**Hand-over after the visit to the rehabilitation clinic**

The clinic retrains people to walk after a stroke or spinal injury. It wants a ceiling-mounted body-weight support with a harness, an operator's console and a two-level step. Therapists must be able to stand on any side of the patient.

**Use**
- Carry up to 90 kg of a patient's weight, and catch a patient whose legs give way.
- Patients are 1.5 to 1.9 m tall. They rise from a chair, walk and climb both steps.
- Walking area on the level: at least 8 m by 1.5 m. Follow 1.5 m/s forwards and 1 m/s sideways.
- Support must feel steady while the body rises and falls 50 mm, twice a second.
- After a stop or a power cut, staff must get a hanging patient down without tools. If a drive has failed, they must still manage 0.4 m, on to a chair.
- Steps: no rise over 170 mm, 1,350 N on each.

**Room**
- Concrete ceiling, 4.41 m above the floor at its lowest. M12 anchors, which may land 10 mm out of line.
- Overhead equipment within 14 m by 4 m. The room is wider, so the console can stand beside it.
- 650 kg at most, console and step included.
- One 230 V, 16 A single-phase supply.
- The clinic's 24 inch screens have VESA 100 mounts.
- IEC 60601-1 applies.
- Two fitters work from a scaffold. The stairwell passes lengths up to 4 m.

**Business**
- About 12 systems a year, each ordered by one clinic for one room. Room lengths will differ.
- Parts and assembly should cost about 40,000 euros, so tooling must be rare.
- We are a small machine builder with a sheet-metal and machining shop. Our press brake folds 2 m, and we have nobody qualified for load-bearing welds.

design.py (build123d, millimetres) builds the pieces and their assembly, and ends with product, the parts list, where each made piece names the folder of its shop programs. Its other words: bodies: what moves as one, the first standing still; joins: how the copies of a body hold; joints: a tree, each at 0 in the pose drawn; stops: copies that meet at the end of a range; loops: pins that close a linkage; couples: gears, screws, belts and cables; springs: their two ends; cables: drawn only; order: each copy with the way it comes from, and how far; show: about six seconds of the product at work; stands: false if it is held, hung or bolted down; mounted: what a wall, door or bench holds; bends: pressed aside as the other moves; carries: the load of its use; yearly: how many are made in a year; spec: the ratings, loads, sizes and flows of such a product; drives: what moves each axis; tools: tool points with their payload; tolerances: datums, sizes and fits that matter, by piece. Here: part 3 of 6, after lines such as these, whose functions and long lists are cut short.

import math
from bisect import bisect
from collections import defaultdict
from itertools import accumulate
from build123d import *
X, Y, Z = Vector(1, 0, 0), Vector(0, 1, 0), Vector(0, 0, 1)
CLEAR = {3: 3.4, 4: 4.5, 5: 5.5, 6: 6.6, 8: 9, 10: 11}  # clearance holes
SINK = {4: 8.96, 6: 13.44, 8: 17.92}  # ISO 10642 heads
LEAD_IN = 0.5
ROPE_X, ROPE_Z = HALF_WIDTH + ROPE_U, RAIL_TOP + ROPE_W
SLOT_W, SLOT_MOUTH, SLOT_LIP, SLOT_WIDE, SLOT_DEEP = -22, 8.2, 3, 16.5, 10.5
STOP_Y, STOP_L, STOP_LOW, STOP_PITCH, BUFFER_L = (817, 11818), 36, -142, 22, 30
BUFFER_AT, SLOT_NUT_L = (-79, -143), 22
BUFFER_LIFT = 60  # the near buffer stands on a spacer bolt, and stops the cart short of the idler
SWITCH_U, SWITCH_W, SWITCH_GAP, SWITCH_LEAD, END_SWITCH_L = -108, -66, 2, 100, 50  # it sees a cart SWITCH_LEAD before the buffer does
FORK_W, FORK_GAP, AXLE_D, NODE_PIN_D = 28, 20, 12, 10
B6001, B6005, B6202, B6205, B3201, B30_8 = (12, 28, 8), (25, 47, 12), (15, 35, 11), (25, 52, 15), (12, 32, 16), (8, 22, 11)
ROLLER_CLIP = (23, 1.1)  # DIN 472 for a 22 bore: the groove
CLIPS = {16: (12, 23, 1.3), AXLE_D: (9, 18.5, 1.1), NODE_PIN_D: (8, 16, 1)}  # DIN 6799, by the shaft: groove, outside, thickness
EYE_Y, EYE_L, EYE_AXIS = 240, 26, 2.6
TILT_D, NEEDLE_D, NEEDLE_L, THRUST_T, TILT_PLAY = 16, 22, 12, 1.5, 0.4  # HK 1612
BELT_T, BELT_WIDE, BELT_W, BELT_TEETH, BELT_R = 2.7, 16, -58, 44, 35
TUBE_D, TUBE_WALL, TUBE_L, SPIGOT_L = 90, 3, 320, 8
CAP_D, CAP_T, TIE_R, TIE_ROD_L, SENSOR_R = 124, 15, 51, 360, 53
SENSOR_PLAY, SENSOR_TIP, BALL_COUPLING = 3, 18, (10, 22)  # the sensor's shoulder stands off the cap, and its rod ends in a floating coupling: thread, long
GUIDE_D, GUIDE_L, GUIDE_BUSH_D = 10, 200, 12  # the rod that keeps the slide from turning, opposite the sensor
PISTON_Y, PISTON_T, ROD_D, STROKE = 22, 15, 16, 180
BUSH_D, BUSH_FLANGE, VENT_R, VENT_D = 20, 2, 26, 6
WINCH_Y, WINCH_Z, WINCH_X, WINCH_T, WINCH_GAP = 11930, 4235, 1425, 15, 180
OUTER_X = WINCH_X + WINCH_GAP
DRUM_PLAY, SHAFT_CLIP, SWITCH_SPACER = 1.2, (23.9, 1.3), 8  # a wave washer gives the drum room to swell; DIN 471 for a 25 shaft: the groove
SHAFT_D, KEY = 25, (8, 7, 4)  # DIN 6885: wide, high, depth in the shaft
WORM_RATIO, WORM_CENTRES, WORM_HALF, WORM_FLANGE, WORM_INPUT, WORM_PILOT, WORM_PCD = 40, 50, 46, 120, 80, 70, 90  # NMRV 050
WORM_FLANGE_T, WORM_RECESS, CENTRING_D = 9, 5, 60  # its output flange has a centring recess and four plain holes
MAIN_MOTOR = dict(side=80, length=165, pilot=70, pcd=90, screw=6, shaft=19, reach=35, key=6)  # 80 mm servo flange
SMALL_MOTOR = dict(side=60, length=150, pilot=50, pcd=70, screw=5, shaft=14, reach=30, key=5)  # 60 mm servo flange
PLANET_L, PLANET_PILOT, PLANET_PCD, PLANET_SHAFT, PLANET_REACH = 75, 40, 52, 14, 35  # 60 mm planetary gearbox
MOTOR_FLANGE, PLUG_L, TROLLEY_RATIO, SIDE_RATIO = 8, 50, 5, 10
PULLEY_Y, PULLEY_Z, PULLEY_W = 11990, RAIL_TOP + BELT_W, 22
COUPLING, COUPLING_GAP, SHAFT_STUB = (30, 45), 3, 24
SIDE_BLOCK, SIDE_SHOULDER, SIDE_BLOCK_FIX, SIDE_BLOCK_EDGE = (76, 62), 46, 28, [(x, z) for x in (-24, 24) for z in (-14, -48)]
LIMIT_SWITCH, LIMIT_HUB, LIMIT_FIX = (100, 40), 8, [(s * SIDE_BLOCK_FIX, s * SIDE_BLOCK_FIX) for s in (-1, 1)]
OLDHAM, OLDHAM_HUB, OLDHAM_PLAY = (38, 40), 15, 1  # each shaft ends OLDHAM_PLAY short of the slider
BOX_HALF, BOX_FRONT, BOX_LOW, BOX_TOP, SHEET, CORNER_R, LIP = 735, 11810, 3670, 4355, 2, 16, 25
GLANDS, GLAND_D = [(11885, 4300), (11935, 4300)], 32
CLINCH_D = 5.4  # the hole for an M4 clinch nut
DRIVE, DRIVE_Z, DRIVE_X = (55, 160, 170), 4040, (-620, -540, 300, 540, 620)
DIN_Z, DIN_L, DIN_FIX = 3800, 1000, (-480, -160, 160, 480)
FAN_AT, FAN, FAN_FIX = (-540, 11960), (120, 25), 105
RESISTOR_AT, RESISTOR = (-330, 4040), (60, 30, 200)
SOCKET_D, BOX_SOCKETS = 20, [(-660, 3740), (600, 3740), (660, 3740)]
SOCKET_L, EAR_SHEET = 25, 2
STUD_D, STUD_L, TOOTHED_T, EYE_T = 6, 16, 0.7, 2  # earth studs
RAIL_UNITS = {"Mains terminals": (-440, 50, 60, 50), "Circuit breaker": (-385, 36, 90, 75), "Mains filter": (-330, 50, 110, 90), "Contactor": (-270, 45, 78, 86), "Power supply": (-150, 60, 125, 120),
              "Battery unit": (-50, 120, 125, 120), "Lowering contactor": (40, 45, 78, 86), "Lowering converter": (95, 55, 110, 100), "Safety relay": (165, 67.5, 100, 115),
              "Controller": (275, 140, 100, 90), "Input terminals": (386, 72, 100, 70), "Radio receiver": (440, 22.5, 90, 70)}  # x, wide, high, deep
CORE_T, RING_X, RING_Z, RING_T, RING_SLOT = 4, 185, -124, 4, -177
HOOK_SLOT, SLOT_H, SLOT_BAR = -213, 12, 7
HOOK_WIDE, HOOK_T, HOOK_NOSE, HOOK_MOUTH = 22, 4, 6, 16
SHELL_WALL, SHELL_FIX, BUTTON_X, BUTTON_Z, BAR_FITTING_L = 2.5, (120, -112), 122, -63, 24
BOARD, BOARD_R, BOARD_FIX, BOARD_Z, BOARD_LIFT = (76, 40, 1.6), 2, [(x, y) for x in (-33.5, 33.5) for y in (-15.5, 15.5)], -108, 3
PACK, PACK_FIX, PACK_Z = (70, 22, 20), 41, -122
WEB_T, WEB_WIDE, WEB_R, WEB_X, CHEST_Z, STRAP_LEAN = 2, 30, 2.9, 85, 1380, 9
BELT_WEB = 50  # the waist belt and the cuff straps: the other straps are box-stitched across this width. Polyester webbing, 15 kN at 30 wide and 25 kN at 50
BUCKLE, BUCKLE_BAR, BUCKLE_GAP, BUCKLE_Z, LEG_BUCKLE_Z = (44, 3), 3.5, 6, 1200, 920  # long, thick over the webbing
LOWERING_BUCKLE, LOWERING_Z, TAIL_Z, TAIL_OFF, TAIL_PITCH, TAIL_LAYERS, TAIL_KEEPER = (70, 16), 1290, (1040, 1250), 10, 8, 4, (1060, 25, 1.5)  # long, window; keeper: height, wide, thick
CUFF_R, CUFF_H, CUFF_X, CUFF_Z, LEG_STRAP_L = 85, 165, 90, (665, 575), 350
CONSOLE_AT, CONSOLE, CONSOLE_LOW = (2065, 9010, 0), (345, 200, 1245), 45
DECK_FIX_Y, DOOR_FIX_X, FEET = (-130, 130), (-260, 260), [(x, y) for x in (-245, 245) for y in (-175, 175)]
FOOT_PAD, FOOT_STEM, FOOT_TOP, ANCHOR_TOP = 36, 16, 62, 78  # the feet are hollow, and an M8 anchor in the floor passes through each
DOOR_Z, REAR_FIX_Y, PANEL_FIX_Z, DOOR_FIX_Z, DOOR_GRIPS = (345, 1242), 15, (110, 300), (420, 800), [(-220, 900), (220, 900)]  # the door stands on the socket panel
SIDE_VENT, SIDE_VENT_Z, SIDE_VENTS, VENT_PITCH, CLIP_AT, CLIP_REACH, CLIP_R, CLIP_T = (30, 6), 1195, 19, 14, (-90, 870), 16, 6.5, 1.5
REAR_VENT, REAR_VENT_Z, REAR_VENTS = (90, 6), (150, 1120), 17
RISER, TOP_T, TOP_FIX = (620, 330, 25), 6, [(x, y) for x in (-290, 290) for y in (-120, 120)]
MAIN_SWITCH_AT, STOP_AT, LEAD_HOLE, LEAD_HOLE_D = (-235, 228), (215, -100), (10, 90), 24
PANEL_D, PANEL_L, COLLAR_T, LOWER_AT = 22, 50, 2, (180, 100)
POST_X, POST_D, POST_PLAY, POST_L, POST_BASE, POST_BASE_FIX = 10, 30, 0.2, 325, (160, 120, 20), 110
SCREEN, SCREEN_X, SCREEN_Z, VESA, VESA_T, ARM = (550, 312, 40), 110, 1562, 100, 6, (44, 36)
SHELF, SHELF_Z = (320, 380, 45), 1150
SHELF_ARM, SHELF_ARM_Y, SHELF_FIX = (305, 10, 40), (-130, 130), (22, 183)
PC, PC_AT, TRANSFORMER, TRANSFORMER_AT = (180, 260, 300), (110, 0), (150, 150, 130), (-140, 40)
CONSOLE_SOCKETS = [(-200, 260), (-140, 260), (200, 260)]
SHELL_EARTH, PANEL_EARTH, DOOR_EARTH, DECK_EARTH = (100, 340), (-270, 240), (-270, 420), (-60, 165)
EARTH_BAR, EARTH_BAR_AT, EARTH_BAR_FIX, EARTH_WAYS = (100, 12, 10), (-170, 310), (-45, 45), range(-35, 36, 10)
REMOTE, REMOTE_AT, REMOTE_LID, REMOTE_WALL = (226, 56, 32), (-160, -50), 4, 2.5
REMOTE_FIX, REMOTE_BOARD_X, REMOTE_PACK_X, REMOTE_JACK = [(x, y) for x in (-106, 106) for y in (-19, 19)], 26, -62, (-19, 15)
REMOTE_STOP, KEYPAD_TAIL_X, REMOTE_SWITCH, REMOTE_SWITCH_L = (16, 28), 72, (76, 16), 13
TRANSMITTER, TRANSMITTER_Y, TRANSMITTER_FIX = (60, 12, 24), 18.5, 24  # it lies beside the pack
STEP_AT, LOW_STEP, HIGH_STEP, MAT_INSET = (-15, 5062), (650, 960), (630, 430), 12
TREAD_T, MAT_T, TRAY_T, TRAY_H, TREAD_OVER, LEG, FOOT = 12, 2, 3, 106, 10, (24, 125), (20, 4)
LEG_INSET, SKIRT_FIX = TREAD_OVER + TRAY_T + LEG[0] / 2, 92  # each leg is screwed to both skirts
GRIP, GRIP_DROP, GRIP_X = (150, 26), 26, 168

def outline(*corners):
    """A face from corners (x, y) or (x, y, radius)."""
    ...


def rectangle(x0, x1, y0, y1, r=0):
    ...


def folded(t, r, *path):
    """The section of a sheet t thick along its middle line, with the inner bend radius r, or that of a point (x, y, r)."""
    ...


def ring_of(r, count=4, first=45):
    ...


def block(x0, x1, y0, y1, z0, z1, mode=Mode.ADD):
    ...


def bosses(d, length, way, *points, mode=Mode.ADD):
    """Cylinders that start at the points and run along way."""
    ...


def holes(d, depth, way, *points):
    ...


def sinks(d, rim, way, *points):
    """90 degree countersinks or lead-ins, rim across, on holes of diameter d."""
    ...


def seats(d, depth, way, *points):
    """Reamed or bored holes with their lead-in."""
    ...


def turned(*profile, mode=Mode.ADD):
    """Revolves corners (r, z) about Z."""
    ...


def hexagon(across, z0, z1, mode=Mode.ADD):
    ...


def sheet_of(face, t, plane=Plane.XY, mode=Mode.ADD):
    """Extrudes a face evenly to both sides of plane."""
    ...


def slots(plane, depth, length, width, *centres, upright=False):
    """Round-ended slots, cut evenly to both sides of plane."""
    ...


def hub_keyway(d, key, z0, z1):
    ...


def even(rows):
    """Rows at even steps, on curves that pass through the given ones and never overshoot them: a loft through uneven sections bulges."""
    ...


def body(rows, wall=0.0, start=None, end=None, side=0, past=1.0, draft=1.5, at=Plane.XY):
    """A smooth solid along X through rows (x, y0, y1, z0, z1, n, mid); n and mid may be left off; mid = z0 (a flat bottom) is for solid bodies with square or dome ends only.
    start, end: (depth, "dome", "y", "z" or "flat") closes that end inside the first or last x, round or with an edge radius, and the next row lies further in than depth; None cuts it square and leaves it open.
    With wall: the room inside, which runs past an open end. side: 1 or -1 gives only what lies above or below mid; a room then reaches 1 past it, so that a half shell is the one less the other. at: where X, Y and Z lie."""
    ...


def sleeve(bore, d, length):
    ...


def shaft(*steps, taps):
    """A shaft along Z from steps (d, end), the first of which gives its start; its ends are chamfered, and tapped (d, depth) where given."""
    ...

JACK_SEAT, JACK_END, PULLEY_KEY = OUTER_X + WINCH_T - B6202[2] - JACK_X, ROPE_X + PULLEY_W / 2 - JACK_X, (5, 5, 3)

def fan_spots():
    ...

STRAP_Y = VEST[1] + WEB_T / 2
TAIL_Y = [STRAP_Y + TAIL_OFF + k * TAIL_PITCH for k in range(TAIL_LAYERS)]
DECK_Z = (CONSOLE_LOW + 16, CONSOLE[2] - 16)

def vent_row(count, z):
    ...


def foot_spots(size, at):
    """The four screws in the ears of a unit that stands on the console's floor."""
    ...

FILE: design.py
def rear_panel(far, edge, side_fix, deck_z, vent_z, earth):
    """A part of the console's back from the height far to edge, with its face at y = 0. Both sides and that edge are folded in"""
    t, a, s = SHEET, CONSOLE[0] - 1.5 * SHEET, math.copysign(1, edge - far)
    with BuildPart() as p:
        extrude(Plane.XY.offset(far) * folded(t, t, (-a, -LIP), (-a, -t / 2), (a, -t / 2), (a, -LIP)), edge - far - 2.5 * t * s)
        sheet_of(folded(t, t, (-t / 2, far), (-t / 2, edge - s * t / 2), (-LIP, edge - s * t / 2)), 2 * (a - 2 * t), Plane.YZ)
        holes(CLINCH_D, 2 * a + t, X, *[(-a - t / 2, -REAR_FIX_Y, z) for z in side_fix])
        holes(CLEAR[4], t, -Y, *[(x, 0, deck_z) for x in DOOR_FIX_X])
        holes(STUD_D, t, -Y, (earth[0], 0, earth[1]))
        slots(Plane.XZ, 2 * t, *REAR_VENT, *vent_row(REAR_VENTS, vent_z), upright=True)
    return p.part


def make_socket_panel():
    """Stays in place with the sockets, their leads and the earth bar."""
    with BuildPart() as p:
        add(rear_panel(CONSOLE_LOW, DOOR_Z[0], PANEL_FIX_Z, DECK_Z[0], REAR_VENT_Z[0], PANEL_EARTH))
        holes(SOCKET_D + 0.4, SHEET, -Y, *[(x, 0, z) for x, z in CONSOLE_SOCKETS])
        holes(CLEAR[4], SHEET, -Y, *[(EARTH_BAR_AT[0] + x, 0, EARTH_BAR_AT[1]) for x in EARTH_BAR_FIX])
    return p.part


def make_console_door():
    """It stands on the socket panel's ledge while its six screws are out, and lifts off by two grips; only its earth lead goes to it."""
    with BuildPart() as p:
        add(rear_panel(DOOR_Z[1], DOOR_Z[0], DOOR_FIX_Z, DECK_Z[1], REAR_VENT_Z[1], DOOR_EARTH))
        extrude([Plane.XZ * rectangle(x - GRIP[0] / 2, x + GRIP[0] / 2, z - GRIP[1] / 2, z + GRIP[1] / 2, 4) for x, z in DOOR_GRIPS], SHEET, mode=Mode.SUBTRACT)
    return p.part


def make_console_riser():
    w, l, h = RISER
    with BuildPart() as p:
        extrude(rectangle(-w / 2, w / 2, -l / 2, l / 2, 20), h)
        extrude(rectangle(40 - w / 2, w / 2 - 40, 30 - l / 2, l / 2 - 30, 20), h, mode=Mode.SUBTRACT)
        holes(CLEAR[6], h, Z, *[(x, y, 0) for x, y in TOP_FIX])
    return p.part


def make_console_top():
    a, b, _ = CONSOLE
    with BuildPart() as p:
        extrude(rectangle(-a, a, -b, b, CORNER_R + SHEET), TOP_T)
        holes(CLEAR[6], TOP_T, Z, *[(x, y, 0) for x, y in TOP_FIX])
        sinks(CLEAR[6], SINK[6], -Z, *[(x, y, TOP_T) for x, y in TOP_FIX])
        holes(PANEL_D + 0.4, TOP_T, Z, (*STOP_AT, 0), (*LOWER_AT, 0))
        holes(LEAD_HOLE_D, TOP_T, Z, (*LEAD_HOLE, 0))
        holes(CLEAR[8], TOP_T, Z, (POST_X, 0, 0), (POST_X + POST_BASE_FIX, 0, 0))
    return p.part


def make_post_base():
    w, l, h = POST_BASE
    with BuildPart() as p:
        extrude(rectangle(-25, w - 25, -l / 2, l / 2, 20), h)
        holes(CLEAR[8], h, Z, (0, 0, 0))
        holes(8, h, Z, (POST_BASE_FIX, 0, 0))
    return p.part


def make_screen_post():
    with BuildPart() as p:
        shaft((POST_D, 0), (POST_D, POST_L), taps=((8, 26), None))
    return p.part


ARM_REACH, ARM_FIX = SCREEN_X - VESA_T - POST_X, (-11, 11)


def make_screen_arm():
    w, h = ARM
    with BuildPart() as p:
        sheet_of(outline((ARM_REACH, -w / 2), (ARM_REACH, w / 2), (-w / 2 - 4, w / 2, 14), (-w / 2 - 4, -w / 2, 14)), h)
        seats(POST_D + POST_PLAY, h, Z, (0, 0, -h / 2))
        holes(8, w / 2, X, (-w / 2 - 4, 0, 0))
        holes(6, 24, -X, *[(ARM_REACH, y, 0) for y in ARM_FIX])
    return p.part


def make_screen_plate():
    """VESA 100, M4: its face is flat, with the arm's screws sunk in it."""
    half = VESA / 2 + 10
    with BuildPart() as p:
        extrude(Plane.YZ * rectangle(-half, half, -half, half, 10), VESA_T)
        holes(CLEAR[4], VESA_T, X, *[(0, a * VESA / 2, b * VESA / 2) for a in (-1, 1) for b in (-1, 1)])
        holes(CLEAR[6], VESA_T, X, *[(0, y, 0) for y in ARM_FIX])
        sinks(CLEAR[6], SINK[6], -X, *[(VESA_T, y, 0) for y in ARM_FIX])
    return p.part


def make_console_shelf():
    t, (w, l, h) = SHEET, SHELF
    with BuildPart() as p:
        extrude(Plane.YZ.offset(1) * folded(t, t, (t / 2 - l / 2, -h), (t / 2 - l / 2, -t / 2), (l / 2 - t / 2, -t / 2), (l / 2 - t / 2, -h)), w - 1)
        sheet_of(outline((60, -h), (w, -14), (w, -h)), l, Plane.XZ, Mode.SUBTRACT)
        holes(CLEAR[4], t, -Z, *[(x, y, 0) for x in SHELF_FIX for y in SHELF_ARM_Y])
    return p.part


def make_shelf_arm():
    """Lies in a slot of the console's right wall, at x = 0, and is screwed to the left wall: the thin walls are loaded only in their planes."""
    (reach, t, h), tail = SHELF_ARM, SHEET - 2 * CONSOLE[0]
    with BuildPart() as p:
        sheet_of(outline((tail, h / 2), (tail, -h / 2), (60, -h / 2, 20), (reach, h / 2 - 12, 3), (reach, h / 2)), t, Plane.XZ)
        holes(5, 16, X, (tail, 0, 0))
        holes(4, 12, -Z, *[(x, 0, h / 2) for x in SHELF_FIX])
    return p.part


def remote_spots():
    return [(REMOTE_BOARD_X + x, y) for x, y in BOARD_FIX]


def remote_floor_spots():
    """The screws of the pack, and those of the stop's transmitter."""
    return [[(REMOTE_PACK_X + s * x, y, 0) for s in (-1, 1)] for x, y in ((PACK_FIX, 0), (TRANSMITTER_FIX, TRANSMITTER_Y))]


def make_remote_case():
    (l, w, h), t = REMOTE, REMOTE_WALL
    with BuildPart() as p:
        extrude(rectangle(-l / 2, l / 2, -w / 2, w / 2, 12), h)
        fillet(p.edges().group_by(Axis.Z)[0], 3)
        extrude(Plane.XY.offset(t) * rectangle(t - l / 2, l / 2 - t, t - w / 2, w / 2 - t, 12 - t), h, mode=Mode.SUBTRACT)
        bosses(7.5, h - t, Z, *[(x, y, t) for x, y in REMOTE_FIX])
        holes(2.3, 12, -Z, *[(x, y, h) for x, y in REMOTE_FIX])
        bosses(7.5, 9, Z, *[(x, y, t) for x, y in remote_spots()])
        holes(2.3, 9, -Z, *[(x, y, t + 9) for x, y in remote_spots()])
        for spots in remote_floor_spots():
            holes(CLEAR[3], t, Z, *spots)
            sinks(CLEAR[3], 6.72, Z, *spots)
        holes(8.5, t, Y, *[(x, -w / 2, z) for x, z in (REMOTE_JACK, REMOTE_SWITCH)])
        holes(REMOTE_STOP[0] + 0.4, t, -X, (l / 2, 0, h / 2))
    return p.part


def make_remote_lid():
    l, w, _ = REMOTE
    with BuildPart() as p:
        extrude(rectangle(-l / 2, l / 2, -w / 2, w / 2, 12), REMOTE_LID)
        fillet(p.edges().group_by(Axis.Z)[-1], 2)
        holes(3.2, REMOTE_LID, Z, *[(x, y, 0) for x, y in REMOTE_FIX])
        slots(Plane.XY, 2 * REMOTE_LID, 16, 4, (KEYPAD_TAIL_X, 0), upright=True)  # the keypad's tail
    return p.part


def make_radio_board():
    """Radio, inertial sensor, key inputs, charger and a regulator that the power switch turns on: one in the sling bar, one in the remote."""
    l, w, t = BOARD
    with BuildPart() as p:
        extrude(rectangle(-l / 2, l / 2, -w / 2, w / 2, BOARD_R), t)
        holes(3.2, t, Z, *[(x, y, 0) for x, y in BOARD_FIX])
    return p.part


# ---------------------------------------------------------------- two-level step


def leg_spots(size):
    return [(a * (size[0] / 2 - LEG_INSET), b * (size[1] / 2 - LEG_INSET)) for a in (-1, 1) for b in (-1, 1)]


def riser_spots(size):
    """Where the high step's legs are bolted to the low one, from below, so that a foot on its edge can't tip it"""
    return leg_spots(HIGH_STEP) if size == LOW_STEP else []


def skirt_spots(size):
    """The screws that hold the legs to the skirts, by the way that these face."""
    return [(way, [Vector(x, y, -SKIRT_FIX) + way * (LEG[0] / 2 + TRAY_T) for x, y in leg_spots(size) if way.dot(Vector(x, y)) > 0]) for way in (X, Y, -X, -Y)]


def grip_spots(size):
    """The hand grips' middles on the tray's outer faces, and the ways they face."""
    a, b = size[0] / 2 - TREAD_OVER, size[1] / 2 - TREAD_OVER
    return [((s * GRIP_X, v * b, -GRIP_DROP), Y * v) for s in (-1, 1) for v in (-1, 1)] if size == LOW_STEP else [((s * a, 0, -GRIP_DROP), X * s) for s in (-1, 1)]


def step_tray(size):
    t, r = TRAY_T, TRAY_T + 1
    a, b = size[0] / 2 - TREAD_OVER - t / 2, size[1] / 2 - TREAD_OVER - t / 2
    with BuildPart() as p:
        sheet_of(folded(t, r, (-a, -TRAY_H), (-a, -t / 2), (a, -t / 2), (a, -TRAY_H)), 2 * (b - t / 2 - r - 1), Plane.XZ)
        sheet_of(folded(t, r, (-b, -TRAY_H), (-b, -t / 2), (b, -t / 2), (b, -TRAY_H)), 2 * (a - t / 2 - r - 1), Plane.YZ)
        holes(CLEAR[8], t, -Z, *[(x, y, 0) for x, y in leg_spots(size) + riser_spots(size)])
        for way, spots in skirt_spots(size):
            holes(CLEAR[5], t, -way, *spots)
        for spot, way in grip_spots(size):
            extrude(Plane(origin=spot, x_dir=Z.cross(way), z_dir=way) * rectangle(-GRIP[0] / 2, GRIP[0] / 2, -GRIP[1] / 2, GRIP[1] / 2, 4), -t, mode=Mode.SUBTRACT)
    return p.part


def step_tread(size):
    with BuildPart() as p:
        extrude(rectangle(-size[0] / 2, size[0] / 2, -size[1] / 2, size[1] / 2, 20), TREAD_T)
        holes(CLEAR[8], TREAD_T, Z, *[(x, y, 0) for x, y in leg_spots(size) + riser_spots(size)])
        sinks(CLEAR[8], SINK[8], -Z, *[(x, y, TREAD_T) for x, y in leg_spots(size)])
    return p.part


def step_mat(size):
    with BuildPart() as p:
        extrude(rectangle(MAT_INSET - size[0] / 2, size[0] / 2 - MAT_INSET, MAT_INSET - size[1] / 2, size[1] / 2 - MAT_INSET, 8), MAT_T)
        if size == LOW_STEP:
            holes(LEG[0] + 2, MAT_T, Z, *[(x, y, 0) for x, y in riser_spots(size)])
    return p.part


def make_low_step_tray():
    return step_tray(LOW_STEP)


def make_high_step_tray():
    return step_tray(HIGH_STEP)


def make_low_step_tread():
    return step_tread(LOW_STEP)


def make_high_step_tread():
    return step_tread(HIGH_STEP)


def make_low_step_mat():
    return step_mat(LOW_STEP)


def make_high_step_mat():
    return step_mat(HIGH_STEP)


def make_step_leg():
    """Its chamfer clears the tray's bends."""
    r, h, nose_off = LEG[0] / 2, LEG[1], TRAY_T + 1
    with BuildPart() as p:
        turned((0, 0), (r - LEAD_IN, 0), (r, LEAD_IN), (r, h - nose_off), (r - nose_off, h), (0, h))
        holes(8, 22, -Z, (0, 0, h))
        holes(8, 22, Z, (0, 0, 0))
        for way in (X, Y):
            holes(5, 12, -way, way * r + Z * (h + TRAY_T - SKIRT_FIX))
    return p.part


# ---------------------------------------------------------------- standard parts

HEX_KEY = {3: 2.5, 4: 3, 5: 4, 6: 5, 8: 6, 10: 8, 12: 10}
SMALL_KEY = {3: 2, 4: 2.5, 5: 3, 6: 4, 8: 5}
CAP_HEAD = {3: 5.5, 4: 7, 5: 8.5, 6: 10, 8: 13, 10: 16, 12: 18}

BUTTON_HEAD = {3: 5.7, 4: 7.6, 5: 9.5, 6: 10.5, 8: 14}
NUT = {4: (7, 3.2), 6: (10, 5.2), 8: (13, 6.8), 10: (16, 8.4)}
WASHER = {6: (6.4, 12, 1.6), 8: (8.4, 16, 1.6), 10: (10.5, 20, 2)}
WASHER_T, HEAVY_WASHER_T, SHAFT_WASHER_T = WASHER[8][2], 4, 3
PITCH = {3: 0.5, 4: 0.7, 5: 0.8, 6: 1, 8: 1.25, 10: 1.5, 12: 1.75}


def shank(d, length):
    return [(d / 2, 0.1 * d - length), (0.4 * d, -length), (0, -length)]


def make_cap_screw(d, length):
    r = CAP_HEAD[d] / 2
    with BuildPart() as p:
        turned((0, d), (r - 0.1 * d, d), (r, 0.9 * d), (r, 0), (d / 2, 0), *shank(d, length))
        hexagon(HEX_KEY[d], 0.45 * d, d, Mode.SUBTRACT)
    return p.part


def make_hex_screw(d, length):
    with BuildPart() as p:
        hexagon(NUT[d][0], 0, round(0.66 * d))
        turned((0, 0), (d / 2, 0), *shank(d, length))
    return p.part


def make_button_screw(d, length):
    r, h = BUTTON_HEAD[d] / 2, 0.55 * d
    with BuildPart() as p:
        turned((0, h), (0.4 * d, h), (0.78 * r, 0.62 * h), (r, 0.15 * h), (r, 0), (d / 2, 0), *shank(d, length))
        hexagon(SMALL_KEY[d], 0.3 * h, h, Mode.SUBTRACT)
    return p.part


def make_sunk_screw(d, length):
    with BuildPart() as p:
        turned((0, 0), (1.12 * d, 0), (d / 2, -0.62 * d), *shank(d, length))
        hexagon(SMALL_KEY[d], -0.44 * d, 0, Mode.SUBTRACT)
    return p.part


def make_set_screw(d, length):
    with BuildPart() as p:
        turned((0, 0), (d / 2, 0), *shank(d, length))
        hexagon(d / 2, -0.45 * d, 0, Mode.SUBTRACT)
    return p.part


def make_tapping_screw(length):
    with BuildPart() as p:
        turned((0, 2.4), (1.8, 2.4), (2.75, 1.3), (2.75, 0), (1.45, 0), (1.45, 2.3 - length), (0.3, -length), (0, -length))
        for a, b in ((1.4, 0.3), (0.3, 1.4)):
            block(-a, a, -b, b, 1.1, 2.4, Mode.SUBTRACT)
    return p.part


def make_tie_rod():
    with BuildPart() as p:
        turned((0, 0), (3, 0), *shank(6, TIE_ROD_L))
    return p.part


def make_dowel(d, length):
    r, c = d / 2, 0.1 * d
    with BuildPart() as p:
        turned((0, 0), (r - c, 0), (r, c), (r, length - c), (r - c, length), (0, length))
    return p.part


def make_nut(d, across, height, collar=0):
    with BuildPart() as p:
        hexagon(across, 0, height)
        if collar:
            turned((0, height), (0.47 * across, height), (0.4 * across, height + collar), (0, height + collar))
        holes(d, height + collar, Z, (0, 0, 0))
    return p.part


def make_washer(bore, d, t):
    return sleeve(bore, d, t)


def make_clip(shaft_d):
    """DIN 6799, open toward +X."""
    groove, outside, t = CLIPS[shaft_d]
    with BuildPart() as p:
        turned((groove / 2, 0), (outside / 2, 0), (outside / 2, t), (groove / 2, t))
        block(0, outside, -0.41 * groove, 0.41 * groove, 0, t, Mode.SUBTRACT)
    return p.part


def make_circlip():
    """DIN 472, open toward +X."""
    r, t = ROLLER_CLIP[0] / 2, ROLLER_CLIP[1] - 0.1
    with BuildPart() as p:
        turned((r - 2.5, 0), (r, 0), (r, t), (r - 2.5, t))
        bosses(4, t, Z, *[(x, y, 0) for s in (-1, 1) for x, y in ring_of(r - 2.2, 1, s * 26)])
        block(0, r, -2.2, 2.2, 0, t, Mode.SUBTRACT)
        holes(2, t, Z, *[(x, y, 0) for s in (-1, 1) for x, y in ring_of(r - 2.4, 1, s * 26)])
    return p.part


def make_shaft_circlip():
    """DIN 471, open toward +X."""
    r, t = SHAFT_CLIP[0] / 2, SHAFT_CLIP[1] - 0.1
    with BuildPart() as p:
        turned((r, 0), (r + 3, 0), (r + 3, t), (r, t))
        bosses(4.4, t, Z, *[(x, y, 0) for s in (-1, 1) for x, y in ring_of(r + 2.3, 1, s * 14)])
        block(0, 2 * r, -1.5, 1.5, 0, t, Mode.SUBTRACT)
        holes(2, t, Z, *[(x, y, 0) for s in (-1, 1) for x, y in ring_of(r + 2.4, 1, s * 14)])
    return p.part


def make_clinch_nut():
    with BuildPart() as p:
        turned((2, -0.9), (CLINCH_D / 2, -0.9), (CLINCH_D / 2, 0), (3.95, 0), (3.95, 2), (2, 2))
    return p.part


def make_needle_bearing():
    """Drawn cup; its bore is that under the needles when it is pressed in."""
    return sleeve(TILT_D + 0.03, NEEDLE_D, NEEDLE_L)


def race(size):
    return size[0] / 2 + 0.16 * (size[1] - size[0])


def make_inner_ring(size, floats=False):
    (d, _, w), r = size, race(size)
    with BuildPart() as p:
        turned((d / 2, 0), (r, 0), *[(r, w / 2 - 2), (r + 2, w / 2 - 2), (r + 2, w / 2 + 2), (r, w / 2 + 2)] * floats, (r, w), (d / 2, w))
    return p.part


def make_outer_ring(size, floats=False):
    (_, d, w), r = size, race(size) + 0.05
    rim, a, b = d / 2 - (race(size) - size[0] / 2), w / 2 + 2.03, w / 2 - 2.03
    with BuildPart() as p:
        turned((r, 0.3), (rim, 0.3), (rim, 0), (d / 2, 0), (d / 2, w), (rim, w), (rim, w - 0.3), (r, w - 0.3), *[(r, a), (r + 2, a), (r + 2, b), (r, b)] * floats)
    return p.part


def make_key(key, length):
    """DIN 6885 A, on the floor of its seat at x = 0."""
    with BuildPart() as p:
        extrude(Plane.YZ * rectangle(-key[0] / 2, key[0] / 2, -length / 2, length / 2, key[0] / 2), key[1])
    return p.part


def make_slot_nut():
    """z = 0 is the rail's face; it slides along y."""
    with BuildPart() as p:
        block(-7.75, 7.75, -SLOT_NUT_L / 2, SLOT_NUT_L / 2, -SLOT_LIP - 5.5, -SLOT_LIP)
        block(-3.9, 3.9, -SLOT_NUT_L / 2, SLOT_NUT_L / 2, -SLOT_LIP, -1)
        holes(6, SLOT_DEEP, -Z, (0, 0, 0))
    return p.part


def make_flanged_bush():
    with BuildPart() as p:
        turned((ROD_D / 2, -13), (BUSH_D / 2 - LEAD_IN, -13), (BUSH_D / 2, LEAD_IN - 13), (BUSH_D / 2, 0), (12, 0), (12, BUSH_FLANGE), (ROD_D / 2, BUSH_FLANGE))
    return p.part


def make_guide_bush():
    """Its bore is that when it is pressed in."""
    bore, r = GUIDE_D / 2 + 0.04, GUIDE_BUSH_D / 2
    with BuildPart() as p:
        turned((bore, 1 - CAP_T), (r - LEAD_IN, 1 - CAP_T), (r, 1 + LEAD_IN - CAP_T), (r, 0), (r + 2, 0), (r + 2, 1), (bore, 1))
    return p.part


def make_rubber_foot():
    with BuildPart() as p:
        turned((0, 0), (FOOT[0] / 2, 0), (0.42 * FOOT[0], -FOOT[1]), (0, -FOOT[1]))
    return p.part


# ---------------------------------------------------------------- bought units


def make_buffer():
    with BuildPart() as p:
        turned((0, BUFFER_L), (10, BUFFER_L, 3), (10, 0), (3, 0), *shank(6, 12))
    return p.part


def make_spacer_bolt():
    with BuildPart() as p:
        turned((0, 0), (3, 0), *shank(6, 12))
        hexagon(13, 0, BUFFER_LIFT)
        holes(6, 15, -Z, (0, 0, BUFFER_LIFT))
    return p.part


def make_end_switch():
    """Inductive, M8 x 1; z = 0 is its face."""
    with BuildPart() as p:
        turned((0, 0), (4, 0), (4, -END_SWITCH_L), (0, -END_SWITCH_L))
    return p.part


def make_eye(d):
    """A terminal for a screw of that size; its barrel lies along +Y."""
    with BuildPart() as p:
        turned((CLEAR[d] / 2, 0), (d + 0.5, 0), (d + 0.5, EYE_T), (CLEAR[d] / 2, EYE_T))
        block(-2, 2, 4, 10, 0, EYE_T)
        bosses(5, EYE_L - 8, Y, (0, 8, EYE_AXIS))
    return p.part


def make_earth_stud():
    with BuildPart() as p:
        turned((0, 0), (STUD_D / 2, 0), (STUD_D / 2, STUD_L - 0.6), (STUD_D / 2 - 0.6, STUD_L), (0, STUD_L))
    return p.part


def make_belt_pulley():
    """AT5, 44 teeth; z = 0 bears on the bearing."""
    mid, root, lane, r = ROPE_X - OUTER_X - WINCH_T, BELT_R - BELT_T / 2, BELT_WIDE / 2 + 1.5, B6202[0] / 2
    a, b = mid - PULLEY_W / 2, mid + PULLEY_W / 2
    with BuildPart() as p:
        turned((r, 0), (10, 0), (10, a), (BELT_R + 2.5, a), (BELT_R + 2.5, mid - lane), (root, mid - lane), (root, mid + lane), (BELT_R + 2.5, mid + lane), (BELT_R + 2.5, b), (r, b))
        with Locations((0, 0, mid)), PolarLocations(root, BELT_TEETH):
            Box(2.2, 2.7, 2 * lane, mode=Mode.SUBTRACT)
        hub_keyway(2 * r, PULLEY_KEY, 0, b)
    return p.part


def make_coupling():
    d, length = COUPLING
    with BuildPart() as p:
        turned((PLANET_SHAFT / 2, 0), (d / 2 - 1, 0), (d / 2, 1), (d / 2, length - 1), (d / 2 - 1, length), (PLANET_SHAFT / 2, length))
        block(0, d, -0.75, 0.75, 0, length, Mode.SUBTRACT)
        holes(7, 9, -Y, *[(11, d / 2, z) for z in (6, 16, length - 16, length - 6)])
    return p.part


def make_oldham_coupling():
    """Two clamp hubs and the solid slider between them, which takes up the shafts' offset."""
    (d, length), hub = OLDHAM, OLDHAM_HUB
    side = [(0, hub), (PLANET_SHAFT / 2, hub), (PLANET_SHAFT / 2, 0), (d / 2 - 1, 0), (d / 2, 1), (d / 2, hub), (d / 2 - 1, hub)]
    with BuildPart() as p:
        turned(*side, *[(r, length - z) for r, z in side[::-1]])
        for z in (0, length - hub):
            block(0, d, -0.75, 0.75, z, z + hub, Mode.SUBTRACT)
            holes(8, 12, -Y, (13, d / 2, z + hub / 2))
    return p.part


def limit_hub_profile(gap):
    r, h = 12 + gap, LIMIT_SWITCH[1]
    return [(PLANET_SHAFT / 2 * (not gap), -1 + 20 * gap), (r, -1 + 20 * gap), (r, -15 + 2 * gap), (r + 4, -15 + 2 * gap), (r + 4, -25 - 2 * gap), (r, -25 - 2 * gap), (r, -h - LIMIT_HUB), (PLANET_SHAFT / 2 * (not gap), -h - LIMIT_HUB)]


def make_limit_switch():
    """Counts the turns of the shaft that passes through it; z = 0 is its mounting face."""
    (l, h), half = LIMIT_SWITCH, SIDE_BLOCK[0] / 2
    with BuildPart() as p:
        extrude(rectangle(-half, half, -half, l - half, 8), -h)
        holes(CLEAR[5], h, -Z, *[(x, y, 0) for x, y in LIMIT_FIX])
        turned(*limit_hub_profile(0.05), mode=Mode.SUBTRACT)
    return p.part


def make_limit_switch_hub():
    with BuildPart() as p:
        turned(*limit_hub_profile(0))
        block(0, 12, -0.75, 0.75, -LIMIT_SWITCH[1] - LIMIT_HUB, -LIMIT_SWITCH[1], Mode.SUBTRACT)
        holes(4, 9, -Y, (9.5, 12, -LIMIT_SWITCH[1] - LIMIT_HUB / 2))
    return p.part


def rotor_profile(motor, gap):
    r, core, length = motor["shaft"] / 2 + gap, 0.3 * motor["side"] + 6 * gap, motor["length"]
    front, back = -20 + 2 * gap, -0.55 * length - 2 * gap
    return [(0, motor["reach"]), (r, motor["reach"]), (r, front), (core, front), (core, back), (r, back), (r, back - 15), (0, back - 15)]


def socket_spot(motor):
    return motor["side"] / 2, 0, 25 - motor["length"]


def make_motor(motor):
    """The flange's face is z = 0; the socket for the hybrid cable stands on +X."""
    h, length, spots = motor["side"] / 2, motor["length"], ring_of(motor["pcd"] / 2)
    cut = spots[0][0] - CAP_HEAD[motor["screw"]] / 2 - 1
    with BuildPart() as p:
        extrude(rectangle(-h, h, -h, h, 5), -length)
        for x, y in ring_of(math.sqrt(2)):
            extrude(Plane.XY.offset(-MOTOR_FLANGE) * rectangle(*sorted((x * cut, x * 2 * h)), *sorted((y * cut, y * 2 * h)), 5), -length, mode=Mode.SUBTRACT)
        bosses(motor["pilot"], 3, Z, (0, 0, 0))
        bosses(20, 16, X, socket_spot(motor))
        holes(CLEAR[motor["screw"]], MOTOR_FLANGE, -Z, *[(x, y, 0) for x, y in spots])
        turned(*rotor_profile(motor, 0.05), mode=Mode.SUBTRACT)
    return p.part


def make_rotor(motor):
    with BuildPart() as p:
        turned(*rotor_profile(motor, 0))
        block(0, motor["shaft"] / 2 + 2, -motor["key"] / 2, motor["key"] / 2, 8, motor["reach"] - 2)
    return p.part


def make_motor_plug():
    with BuildPart() as p:
        turned((10, 2), (13, 2), (13, 22), (11, 24), (11, PLUG_L - 6), (7, PLUG_L), (0, PLUG_L), (0, 16), (10, 16))
    return p.part


def motor_bore(motor, plane):
    """The keyed bore that takes a motor's shaft, which enters at plane along its z."""
    bosses(motor["shaft"], motor["reach"] + 1, plane.z_dir, plane.origin, mode=Mode.SUBTRACT)
    extrude(plane * rectangle(0, motor["shaft"] / 2 + 2.3, -motor["key"] / 2, motor["key"] / 2), motor["reach"] + 1, mode=Mode.SUBTRACT)


def sun_profile(gap):
    low = 6 - PLANET_L - 2 * gap
    return [(0, low - 60 * gap), (12 + gap, low - 60 * gap), (12 + gap, low + 10), (16 + gap, low + 10), (16 + gap, low + 22 + 4 * gap), (12 + gap, low + 22 + 4 * gap), (12 + gap, -37 + 20 * gap), (6, -37 + 20 * gap), (6, -24), (0, -24)]


def carrier_profile(gap):
    r = PLANET_SHAFT / 2 + gap
    return [(0, PLANET_REACH), (r, PLANET_REACH), (r, -18 + 2 * gap), (21 + gap, -18 + 2 * gap), (21 + gap, -36 - 2 * gap), (0, -36 - 2 * gap)]


def make_planetary_case():
    """The output face is z = 0."""
    h = SMALL_MOTOR["side"] / 2
    with BuildPart() as p:
        bosses(2 * h, PLANET_L, -Z, (0, 0, 0))
        extrude(Plane.XY.offset(-PLANET_L) * rectangle(-h, h, -h, h, 5), 24)
        bosses(PLANET_PILOT, 3, Z, (0, 0, 0))
        holes(SMALL_MOTOR["pilot"], 3.5, Z, (0, 0, -PLANET_L))
        holes(5, 12, -Z, *[(x, y, 0) for x, y in ring_of(PLANET_PCD / 2)])
        holes(5, 14, Z, *[(x, y, -PLANET_L) for x, y in ring_of(SMALL_MOTOR["pcd"] / 2)])
        turned(*sun_profile(0.05), mode=Mode.SUBTRACT)
        turned(*carrier_profile(0.05), mode=Mode.SUBTRACT)
    return p.part


def make_planetary_sun():
    with BuildPart() as p:
        turned(*sun_profile(0))
        motor_bore(SMALL_MOTOR, Plane.XY.offset(-PLANET_L))
    return p.part


def make_planetary_carrier():
    with BuildPart() as p:
        turned(*carrier_profile(0))
        holes(13, 13, Z, (0, 0, -36))
    return p.part


WORM_PLANE = Plane(origin=(-WORM_INPUT, -WORM_CENTRES, 0), x_dir=(0, 0, -1), z_dir=(1, 0, 0))


def wheel_profile(gap):
    side = [(SHAFT_D / 2 * (not gap), WORM_HALF), (20 + gap, WORM_HALF), (20 + gap, 11 + 2 * gap), (40 + 30 * gap, 11 + 2 * gap)]
    return [*side, *[(r, -z) for r, z in side[::-1]]]


def worm_profile(gap):
    """Along the worm, from the input flange."""
    steps = [(15, 6 - 60 * gap), (15, 26 - 2 * gap), (18, 26 - 2 * gap), (18, 40 + 2 * gap), (9, 40 + 2 * gap), (9, 130 + 2 * gap)]
    return [(0, steps[0][1]), *[(r + gap, z) for r, z in steps], (0, steps[-1][1])]


def make_right_worm_case():
    """About the wheel: z toward the drum, y up; the motor stands on -X."""
    h, wide = MAIN_MOTOR["side"] / 2, WORM_HALF - 3
    with BuildPart() as p:
        sheet_of(outline((-60, 60, 14), (-60, -84, 14), (60, -84, 14), (60, 60, 14)), 2 * wide)
        turned((18, wide), (34, wide), (34, WORM_FLANGE - WORM_FLANGE_T), (62.5, WORM_FLANGE - WORM_FLANGE_T), (62.5, WORM_FLANGE), (WORM_PILOT / 2, WORM_FLANGE), (WORM_PILOT / 2, WORM_FLANGE - WORM_RECESS), (18, WORM_FLANGE - WORM_RECESS))
        extrude(WORM_PLANE * rectangle(-h, h, -h, h, 5), 14)
        bosses(60, WORM_INPUT - 60, X, WORM_PLANE.origin)
        for y in range(-70, 50, 14):
            block(57, 60, y, y + 6, 8 - wide, wide - 8, Mode.SUBTRACT)
        holes(MAIN_MOTOR["pilot"], 3.5, X, WORM_PLANE.origin)
        holes(6, 14, X, *[WORM_PLANE.from_local_coords((x, y, 0)) for x, y in ring_of(MAIN_MOTOR["pcd"] / 2)])
        holes(CLEAR[10], WORM_FLANGE_T, -Z, *[(x, y, WORM_FLANGE) for x, y in ring_of(WORM_PCD / 2)])
        holes(41, WORM_FLANGE, Z, (0, 0, wide))
        turned(*wheel_profile(0.05), mode=Mode.SUBTRACT)
        revolve(WORM_PLANE * Plane.XZ.location * outline(*worm_profile(0.05)), Axis(WORM_PLANE.origin, X), mode=Mode.SUBTRACT)
    return p.part


def make_left_worm_case():
    with BuildPart() as p:
        add(mirror(make_right_worm_case(), Plane.XY, mode=Mode.PRIVATE))
    return p.part


def make_worm():
    with BuildPart() as p:
        turned(*worm_profile(0))
        motor_bore(MAIN_MOTOR, Plane.XY)
    return p.part


def make_worm_wheel():
    with BuildPart() as p:
        turned(*wheel_profile(0))
        hub_keyway(SHAFT_D, KEY, -WORM_HALF, WORM_HALF)
    return p.part


def make_potentiometer():
    with BuildPart() as p:
        turned((0, 0), (6.5, 0), (6.5, TUBE_L - SENSOR_PLAY), (4, TUBE_L - SENSOR_PLAY), (4, TUBE_L + CAP_T), (0, TUBE_L + CAP_T))
        holes(5, 10, Z, (0, 0, 0))
        holes(4.1, STROKE + 35, -Z, (0, 0, TUBE_L + CAP_T))
    return p.part


def make_potentiometer_rod():
    """z = 0 is the clevis block's back."""
    with BuildPart() as p:
        turned((0, -STROKE - 30), (2, -STROKE - 30), (2, SENSOR_TIP), (0, SENSOR_TIP))
    return p.part


def make_ball_coupling():
    """z = 0 bears on the clevis block. The sensor's rod is set in it with medium thread lock."""
    d, length = BALL_COUPLING
    with BuildPart() as p:
        turned((0, 0), (d / 2, 0), *shank(d, length))
        hexagon(14, 0, 6)
        holes(4, 13, Z, (0, 0, -length))
    return p.part


def wall_unit(w, h, depth):
    """A unit with an ear above and below, on z = 0."""
    with BuildPart() as p:
        extrude(rectangle(-w / 2, w / 2, -h / 2 - 15, h / 2 + 15, 3), EAR_SHEET)
        extrude(rectangle(-w / 2, w / 2, -h / 2, h / 2, 2), depth)
        holes(CLEAR[4], EAR_SHEET, Z, *[(0, s * (h / 2 + 8), 0) for s in (-1, 1)])
    return p.part


def make_servo_drive():
    w, depth, h = DRIVE
    with BuildPart() as p:
        add(wall_unit(w, h, depth))
        for y in (-55, -15, 25, 60):
            block(-10, 10, y - 12, y + 12, depth - 6, depth, Mode.SUBTRACT)
        for z in range(8, 50, 10):
            block(w / 2 - 12, w / 2, -h / 2, h / 2, z, z + 5, Mode.SUBTRACT)
    return p.part


def make_braking_resistor():
    return wall_unit(RESISTOR[0], RESISTOR[2], RESISTOR[1])


def make_mounting_rail():
    """Top-hat rail 35 x 7.5."""
    with BuildPart() as p:
        sheet_of(folded(1, 0.8, (-17.5, 7), (-13, 7), (-13, 0.5), (13, 0.5), (13, 7), (17.5, 7)), DIN_L, Plane.YZ)
        holes(CLEAR[4], 1, Z, *[(x, 0, 0) for x in DIN_FIX])
    return p.part


def make_rail_unit(name):
    """Clips over the top-hat rail, whose back is z = 0."""
    _, w, h, depth = RAIL_UNITS[name]
    side = [(17.5, 7.5), (17.5, 6.5), (16.9, 6.5), (17.5, 4.5), (19, 4.5), (19, 20), (20.5, 20), (20.5, 4.5), (h / 2, 4.5), (h / 2, 0.7 * depth), (h / 2 - 14, 0.7 * depth), (h / 2 - 14, depth)]
    with BuildPart() as p:
        sheet_of(outline(*side, *[(-y, z) for y, z in side[::-1]]), w, Plane.YZ)
        holes(5, 5, -Z, *[(a * w / 4, b * (h / 2 - 7), 0.7 * depth) for a in (-1, 1) for b in (-1, 1)])
    return p.part


def make_fan():
    h, t = FAN[0] / 2, FAN[1]
    with BuildPart() as p:
        extrude(rectangle(-h, h, -h, h, 6), t)
        holes(2 * h - 5, t, Z, (0, 0, 0))
        bosses(45, t - 2, Z, (0, 0, 2))
        with Locations((0, 0, t - 2)), PolarLocations(h / 2, 4, 45):
            Box(h, 5, 4)
        with Locations((0, 0, 11)), PolarLocations(37, 7), Locations(Rot(35, 0, 0)):
            Box(36, 22, 1.5)
        holes(CLEAR[4], t, Z, *[(x - FAN_AT[0], y - FAN_AT[1], 0) for x, y in fan_spots()])
    return p.part


def make_grommet(bore, hole, sheet):
    """z = 0 is the middle of the sheet."""
    r, t = hole / 2, sheet / 2
    with BuildPart() as p:
        turned((bore / 2, t + 2), (r + 2, t + 2, 1), (r + 2, t), (r, t), (r, -t), (r + 0.7, -t), (r - 1, -t - 3), (bore / 2, -t - 3))
    return p.part


def make_split_gland():
    """Two halves that close round a cable whose plug is already on it."""
    with BuildPart() as p:
        panel_unit(GLAND_D, 12, (18, 0), (18, 14, 2))
        hexagon(36, 0, 7)
        holes(10, 26, -Z, (0, 0, 14))
    return p.part


def make_cable_holder():
    """Its leads run along x."""
    with BuildPart() as p:
        extrude(rectangle(-12, 12, -12, 12, 3), 2)
        sheet_of(rectangle(-10.5, 10.5, 0, 9, 2), 8, Plane.YZ)
        sheet_of(rectangle(-8.5, 8.5, 2.5, 7.5, 2), 8, Plane.YZ, Mode.SUBTRACT)
    return p.part


HOOK_GAP = RING_T / 2 + 0.3


def make_snap_hook():
    """z = 0 bears on the strap ring; the mouth faces -y, and the webbing's slot is below."""
    out, slot, half = HOOK_GAP + HOOK_T, HOOK_SLOT - RING_SLOT, WEB_WIDE / 2 + 1.5
    with BuildPart() as p:
        sheet_of(rectangle(-out, out, -HOOK_MOUTH - 6, HOOK_T, 3), HOOK_WIDE, Plane.YZ)
        sheet_of(rectangle(-half - 6, half + 6, slot - SLOT_BAR, -HOOK_MOUTH - 3, 6), RING_T, Plane.XZ)
        block(-half, half, -HOOK_GAP, HOOK_GAP, -HOOK_MOUTH, 0, Mode.SUBTRACT)
        block(-half, half, -out, 0, -HOOK_MOUTH, -HOOK_NOSE, Mode.SUBTRACT)
        sheet_of(rectangle(-half, half, slot, slot + 8, 1), RING_T, Plane.XZ, Mode.SUBTRACT)
    return p.part


def make_snap_hook_gate():
    with BuildPart() as p:
        block(-HOOK_WIDE / 2, HOOK_WIDE / 2, -HOOK_GAP - HOOK_T, -HOOK_GAP - 1, -HOOK_MOUTH, -HOOK_NOSE)
    return p.part


def buckle_section(wide):
    """Across the webbing, which lies on y = 0 between the side bars."""
    side = [(wide / 2 + 0.25, WEB_T), (wide / 2 + 0.25, 0), (wide / 2 + BUCKLE_BAR, 0), (wide / 2 + BUCKLE_BAR, WEB_T + BUCKLE[1], 1.5)]
    return [*side, *[(-c[0], *c[1:]) for c in side[::-1]]]


def make_buckle(wide):
    """The webbing runs along x."""
    (length, t), half = BUCKLE, wide / 2 + 0.25
    with BuildPart() as p:
        sheet_of(outline(*buckle_section(wide)), length, Plane.YZ)
        for s in (-1, 1):
            block(s * 10, s * 16, -half, half, 0, WEB_T + t, Mode.SUBTRACT)
    return p.part


def make_cuff_buckle():
    """The same, curved to the thigh; it lies on +X, about the cuff's axis."""
    (length, t), half, turn = BUCKLE, BELT_WEB / 2 + 0.25, math.degrees(BUCKLE[0] / CUFF_R)
    with BuildPart() as p:
        revolve(Plane.XZ.rotated((0, 0, -turn / 2)) * outline(*[(CUFF_R + c[1], c[0], *c[2:]) for c in buckle_section(BELT_WEB)]), Axis.Z, turn)
        for s in (-1, 1):
            block(CUFF_R - 5, CUFF_R + WEB_T + t, s * 10, s * 16, -half, half, Mode.SUBTRACT)
    return p.part


def make_lowering_buckle():
    """The anchor strap is fast on its lower bar. The shoulder strap comes down along x, round the friction bar and under the cam, and leaves by the window.
    The lever's spring shuts the cam as soon as the hand lets go."""
    (length, window), half, top = LOWERING_BUCKLE, WEB_WIDE / 2 + 0.25, WEB_T + BUCKLE[1]
    with BuildPart() as p:
        sheet_of(outline(*buckle_section(WEB_WIDE)), length, Plane.YZ)
        block(-window / 2, window / 2, -half, half, 0, top, Mode.SUBTRACT)
        for s in (-1, 1):
            sheet_of(outline((window / 2, top - 2), (length / 2, top - 2), (length / 2, top + 6, 4), (window / 2, top + 16, 5)), BUCKLE_BAR - 0.25, Plane.XZ.offset(s * (half + WEB_WIDE / 2 + BUCKLE_BAR) / 2))
        sheet_of(outline((window / 2 + 1, top), (window / 2 + 13, top), (window / 2 + 13, top + 8, 3), (length / 2 + 15, top + 12, 1), (length / 2 + 15, top + 16, 1), (window / 2 + 1, top + 13, 5)), WEB_WIDE, Plane.XZ)
    return p.part


def make_tail_keeper():
    """An elastic loop round the anchor strap and the folded tail, which draws out of it."""
    (_, wide, t), half, near, far = TAIL_KEEPER, WEB_WIDE / 2, STRAP_Y + WEB_T / 2, TAIL_Y[-1] + WEB_T / 2
    with BuildPart() as p:
        sheet_of(rectangle(-half - t, half + t, near - t, far + t, t), wide)
        sheet_of(rectangle(-half, half, near, far), wide, mode=Mode.SUBTRACT)
    return p.part


def panel_unit(d, depth, *head):
    """A threaded body below z = 0, and a head above it."""
    turned((0, -depth), (d / 2, -depth), (d / 2, 0), *head, (0, head[-1][1]))


def make_panel_socket():
    with BuildPart() as p:
        panel_unit(SOCKET_D, SOCKET_L, (13, 0), (13, 3), (10, 3), (10, 14))
        holes(16, 11, -Z, (0, 0, 14))
        block(-1, 1, 6.5, 9, 3, 14)
    return p.part


def make_mains_inlet():
    """Its pins are dead until a lead's sleeves cover them."""
    with BuildPart() as p:
        add(make_panel_socket())
        bosses(2, 8, Z, *[(x, y, 3) for x, y in ring_of(4, 3, 270)])
    return p.part


def make_mains_outlet():
    """Its live sleeves lie deep in a closed face; its key differs from the inlet's."""
    with BuildPart() as p:
        panel_unit(SOCKET_D, SOCKET_L, (13, 0), (13, 3), (8, 3), (8, 14))
        holes(2.4, 11, -Z, *[(x, y, 14) for x, y in ring_of(4, 3, 270)])
        block(6.5, 9, -1.5, 1.5, 3, 14, Mode.SUBTRACT)
    return p.part


def make_antenna():
    with BuildPart() as p:
        panel_unit(SOCKET_D, SOCKET_L, (14, 0), (14, 8), (8, 14), (7, 70, 5))
    return p.part


def make_main_switch():
    with BuildPart() as p:
        panel_unit(PANEL_D, PANEL_L, (30, 0), (30, 8, 3))
        extrude(Plane.XY.offset(8) * rectangle(-6, 6, -26, 26, 5), 16)
    return p.part


def make_stop_button():
    with BuildPart() as p:
        panel_unit(PANEL_D, PANEL_L, (14.5, 0), (14.5, 12), (10, 12), (10, 20), (20, 22), (20, 34, 8))
    return p.part


def make_lowering_button():
    with BuildPart() as p:
        panel_unit(PANEL_D, PANEL_L, (14.5, 0), (14.5, 10, 1), (11, 10), (11, 8))
    return p.part


def make_remote_stop():
    with BuildPart() as p:
        panel_unit(*REMOTE_STOP, (10, 0), (10, 6), (7, 6), (7, 11), (14.5, 12), (14.5, 21, 6))
    return p.part


def make_stop_collar():
    with BuildPart() as p:
        turned((PANEL_D / 2 + 0.2, 0), (30, 0), (30, COLLAR_T), (PANEL_D / 2 + 0.2, COLLAR_T))
    return p.part


def bar_fitting(*head):
    """Its waist lies between the shells."""
    turned((0, -BAR_FITTING_L), (5, -BAR_FITTING_L), (5, -15), (8, -15), (8, -12), (6, -12), (6, 0), (8, 0), *head)


def make_bar_button():
    with BuildPart() as p:
        bar_fitting((8, 8), (6, 8), (6, 16, 2), (0, 16))
    return p.part


def make_charge_socket():
    with BuildPart() as p:
        bar_fitting((8, 2), (2.8, 2), (2.8, -8), (1, -8), (1, 0), (0, 0))
    return p.part


def make_remote_socket():
    with BuildPart() as p:
        turned((0, -13), (3.25, -13), (3.25, -8), (4, -8), (4, 0), (5, 0), (5, 2), (2.8, 2), (2.8, -9), (1, -9), (1, 1), (0, 1))
    return p.part


def make_remote_switch():
    with BuildPart() as p:
        panel_unit(8, REMOTE_SWITCH_L, (5.5, 0), (5.5, 2), (3, 2), (3, 1.5))
    return p.part


def make_stop_transmitter():
    l, w, h = TRANSMITTER
    with BuildPart() as p:
        extrude(rectangle(-l / 2, l / 2, -w / 2, w / 2, 2), h)
        holes(3, 7, Z, (-TRANSMITTER_FIX, 0, 0), (TRANSMITTER_FIX, 0, 0))
    return p.part


def make_cell_pack():
    l, w, h = PACK
    with BuildPart() as p:
        sheet_of(rectangle(-w / 2, w / 2, 0, h, 4), l, Plane.YZ)
        extrude(rectangle(-PACK_FIX - 4, PACK_FIX + 4, -5, 5, 4), 6)
        holes(3, 6, Z, (-PACK_FIX, 0, 0), (PACK_FIX, 0, 0))
    return p.part


def make_keypad():
    with BuildPart() as p:
        extrude(rectangle(-80, 80, -24, 24, 6), 1)
        bosses(14, 1.5, Z, *[(x, y, 1) for x in (-48, -16, 16, 48) for y in (-11, 11)])
    return p.part


def floor_unit(size, at):
    w, l, h = size
    extrude(rectangle(-w / 2 - 16, w / 2 + 16, -l / 2, l / 2, 4), EAR_SHEET)
    extrude(rectangle(-w / 2, w / 2, -l / 2, l / 2, 4), h)
    holes(CLEAR[4], EAR_SHEET, Z, *[(x - at[0], y - at[1], 0) for x, y in foot_spots(size, at)])


def make_computer():
    with BuildPart() as p:
        floor_unit(PC, PC_AT)
        slots(Plane.XZ.offset(-PC[1] / 2), 6, 120, 5, *[(0, 30 + 10 * k) for k in range(12)])
    return p.part


def make_transformer():
    with BuildPart() as p:
        floor_unit(TRANSFORMER, TRANSFORMER_AT)
    return p.part


def make_levelling_foot():
    bore, stem = CLEAR[8] / 2, FOOT_STEM / 2
    with BuildPart() as p:
        turned((0, 0), (FOOT_PAD / 2, 0), (FOOT_PAD / 2, 10), (stem, 16), (stem, FOOT_TOP), (0, FOOT_TOP))
        hexagon(24, CONSOLE_LOW - 8, CONSOLE_LOW)
        holes(2 * bore, FOOT_TOP, Z, (0, 0, 0))
    return p.part


def make_floor_anchor():
    """What stands above the floor; 80 more are bonded in it"""
    with BuildPart() as p:
        turned((0, 0), (4, 0), (4, ANCHOR_TOP - 0.8), (3.2, ANCHOR_TOP), (0, ANCHOR_TOP))
    return p.part


def make_earth_bar():
    l, w, h = EARTH_BAR
    with BuildPart() as p:
        block(-l / 2, l / 2, -w / 2, w / 2, 0, h)
        holes(4, 8, Z, *[(x, 0, 0) for x in EARTH_BAR_FIX])
        holes(3, 8, -Z, *[(x, 0, h) for x in EARTH_WAYS])
        bosses(6, 3, -Y, *[(x, -w / 2, h / 2) for x in EARTH_WAYS])
    return p.part


def make_cable_clip():
    """Its leads run along x."""
    with BuildPart() as p:
        extrude(rectangle(-6, 6, -7, CLIP_REACH, 2), CLIP_T)
        bosses(2 * CLIP_R, 12, X, (-6, CLIP_REACH, CLIP_R + 0.1))
        holes(2 * (CLIP_R - CLIP_T), 12, X, (-6, CLIP_REACH, CLIP_R + 0.1))
        holes(CLEAR[6], CLIP_T, Z, (0, 0, 0))
    return p.part


def make_screen():
    """z = 0 is its VESA face."""
    w, h, t = SCREEN
    with BuildPart() as p:
        extrude(Plane.XY.offset(t / 2) * rectangle(-w / 2, w / 2, -h / 2, h / 2, 8), t / 2)
        loft([rectangle(-150, 150, -90, 90, 20), Plane.XY.offset(t / 2) * rectangle(-220, 220, -130, 130, 20)])
        extrude(Plane.XY.offset(t) * rectangle(10 - w / 2, w / 2 - 10, 14 - h / 2, h / 2 - 10), -1.5, mode=Mode.SUBTRACT)
        holes(4, 10, Z, *[(a * VESA / 2, b * VESA / 2, 0) for a in (-1, 1) for b in (-1, 1)])
    return p.part


def make_keyboard():
    with BuildPart() as p:
        extrude(rectangle(-62, 62, -165, 165, 6), 12)
        with Locations((0, 0, 14)), GridLocations(19, 19, 6, 16):
            Box(16, 16, 4)
    return p.part


def make_mouse():
    with BuildPart() as p:
        extrude(rectangle(-52, 52, -30, 30, 28), 30)
        fillet(p.edges().group_by(Axis.Z)[-1], 22)
    return p.part


def make_grip():
    a, b = GRIP[0] / 2, GRIP[1] / 2
    with BuildPart() as p:
        extrude(rectangle(-a - 5, a + 5, -b - 5, b + 5, 8), 2)
        extrude(rectangle(-a, a, -b, b, 4), -18)
        extrude(Plane.XY.offset(2) * rectangle(2 - a, a - 2, 2 - b, b - 2, 3), -18, mode=Mode.SUBTRACT)
    return p.part


# ---------------------------------------------------------------- places, joints and the order of assembly


class Frame:
    """An origin and three axes; on the left side they are mirrored."""

    def __init__(self, origin=(0, 0, 0), x=X, y=Y, z=Z):
        self.origin, self.x, self.y, self.z = Vector(origin), x, y, z

    def way(self, v):
        a, b, c = Vector(v)
        return self.x * a + self.y * b + self.z * c

    def point(self, *p):
        return self.origin + self.way(p)

    def at(self, *p, z=Z, x=None):
        z = Vector(z).normalized()
        x = Vector(x) if x is not None else Y if abs(z.X) > 0.9 else X
        return Frame(self.point(*p or (0, 0, 0)), self.way(x), self.way(z.cross(x)), self.way(z))

    def location(self, even):
        """A mirrored frame holds the same piece if that is even about the axis named."""
        flip = self.x.cross(self.y).dot(self.z) < 0
        return Location(Plane(self.origin, -self.x if flip and even == "X" else self.x, -self.z if flip and even == "Z" else self.z))


ROOM = Frame()
PLACES, BODIES = defaultdict(list), defaultdict(list, frame=[])
ASIDE, JOINS, JOINTS, STOPS, COUPLES, SPRINGS, BENDS, DRIVES, CABLES, MOUNTED = ([] for _ in range(10))


def at(piece, shape):
    return [shape.moved(place) for place in PLACES[piece]]

class Group:
    """Pieces that are put together in order: in the room, or aside on the bench."""

    def __init__(self, name, frame, body="frame"):
        self.name, self.frame, self.body, self.steps = name, frame, body, []

    def copy(self, piece, frame, body=None, even="Y"):
        PLACES[piece].append(frame.location(even))
        BODIES[body or self.body].append(name := f"{piece}-{len(PLACES[piece])}")
        return name

    def step(self, copies, way, travel, **how):
        self.steps.append({"put": copies, **(how or {"from": list(way), "travel": travel})} if self.steps else {"put": copies})
        return copies[0] if len(copies) == 1 else copies

    def put(self, piece, *frames, way=None, travel=60, body=None, even="Y", **how):
        """Copies of a piece; they come from way, or along their own z."""
        return self.step([self.copy(piece, f, body, even) for f in frames], self.frame.way(way) if way else frames[0].z, travel, **how)

    def unit(self, parts, way, travel=150):
        """The parts (piece, frame, body) of one bought unit."""
        return self.step([self.copy(*part) for part in parts], self.frame.way(way), travel)

    def screws(self, piece, way, *points, body=None):
        """Screws whose shanks point along way."""
        return self.put(piece, *[self.frame.at(*p, z=-Vector(way)) for p in points], travel=int(piece.rpartition("x")[2].partition(",")[0]) + 3, body=body)

    def rings(self, piece, way, *points, travel=25):
        """Nuts or washers that stand on the points and come from way."""
        return self.put(piece, *[self.frame.at(*p, z=way) for p in points], travel=travel)

    def washered(self, washer, t, screw, way, *points):
        self.rings(washer, -Vector(way), *points)
        return self.screws(screw, way, *[Vector(p) - Vector(way) * t for p in points])

    def clinch(self, sheet, way, *points):
        """Clinch nuts that stand on the sheet's face toward way."""
        nuts = self.rings("Clinch nut M4", way, *points, travel=8)
        JOINS.extend([nut, sheet, "press"] for nut in nuts)

    def bearing(self, size, frame, inner, outer, seat=None, travel=30):
        """A bearing that stands on frame; its outer ring is pressed into seat, or else slides in its bore."""
        rings = self.step([self.copy(f"Bearing {size} inner ring", frame, inner), self.copy(f"Bearing {size} outer ring", frame, outer)], frame.z, travel)
        if seat:
            JOINS.append([rings[1], seat, "press"])
        return rings[0]

    def take(self, group, way=None, travel=200, path=None):
        ASIDE.append({"group": group.name, "steps": group.steps})
        self.step([f"@{group.name}"], way and self.frame.way(way), travel, **({"path": [list(self.frame.way(v)) for v in path]} if path else {}))


def joint(kind, name, on, frame, moves=None, **more):
    """A joint along frame's z; its body bears its name, unless moves gives another."""
    JOINTS.append({"name": name, "type": kind, "on": on, "moves": moves or name, "at": list(frame.origin), "axis": list(frame.z), **more})


def wheel_in_fork(group, name, piece, frame, way):
    """A wheel on a bearing between two spacers; its axle comes along frame's z."""
    wheel, half = Group(name, frame, group.body), B6001[2] / 2
    wheel.bearing("6001", frame.at(0, 0, -half), group.body, name, wheel.put(piece, frame, body=name))
    for s in (1, -1):
        wheel.rings("Sheave spacer", Z * s, (0, 0, s * half))
    group.take(wheel, way)
    pinned(group, "Sheave axle", AXLE_D, FORK_W, frame)
    joint("hinge", name, group.body, frame)
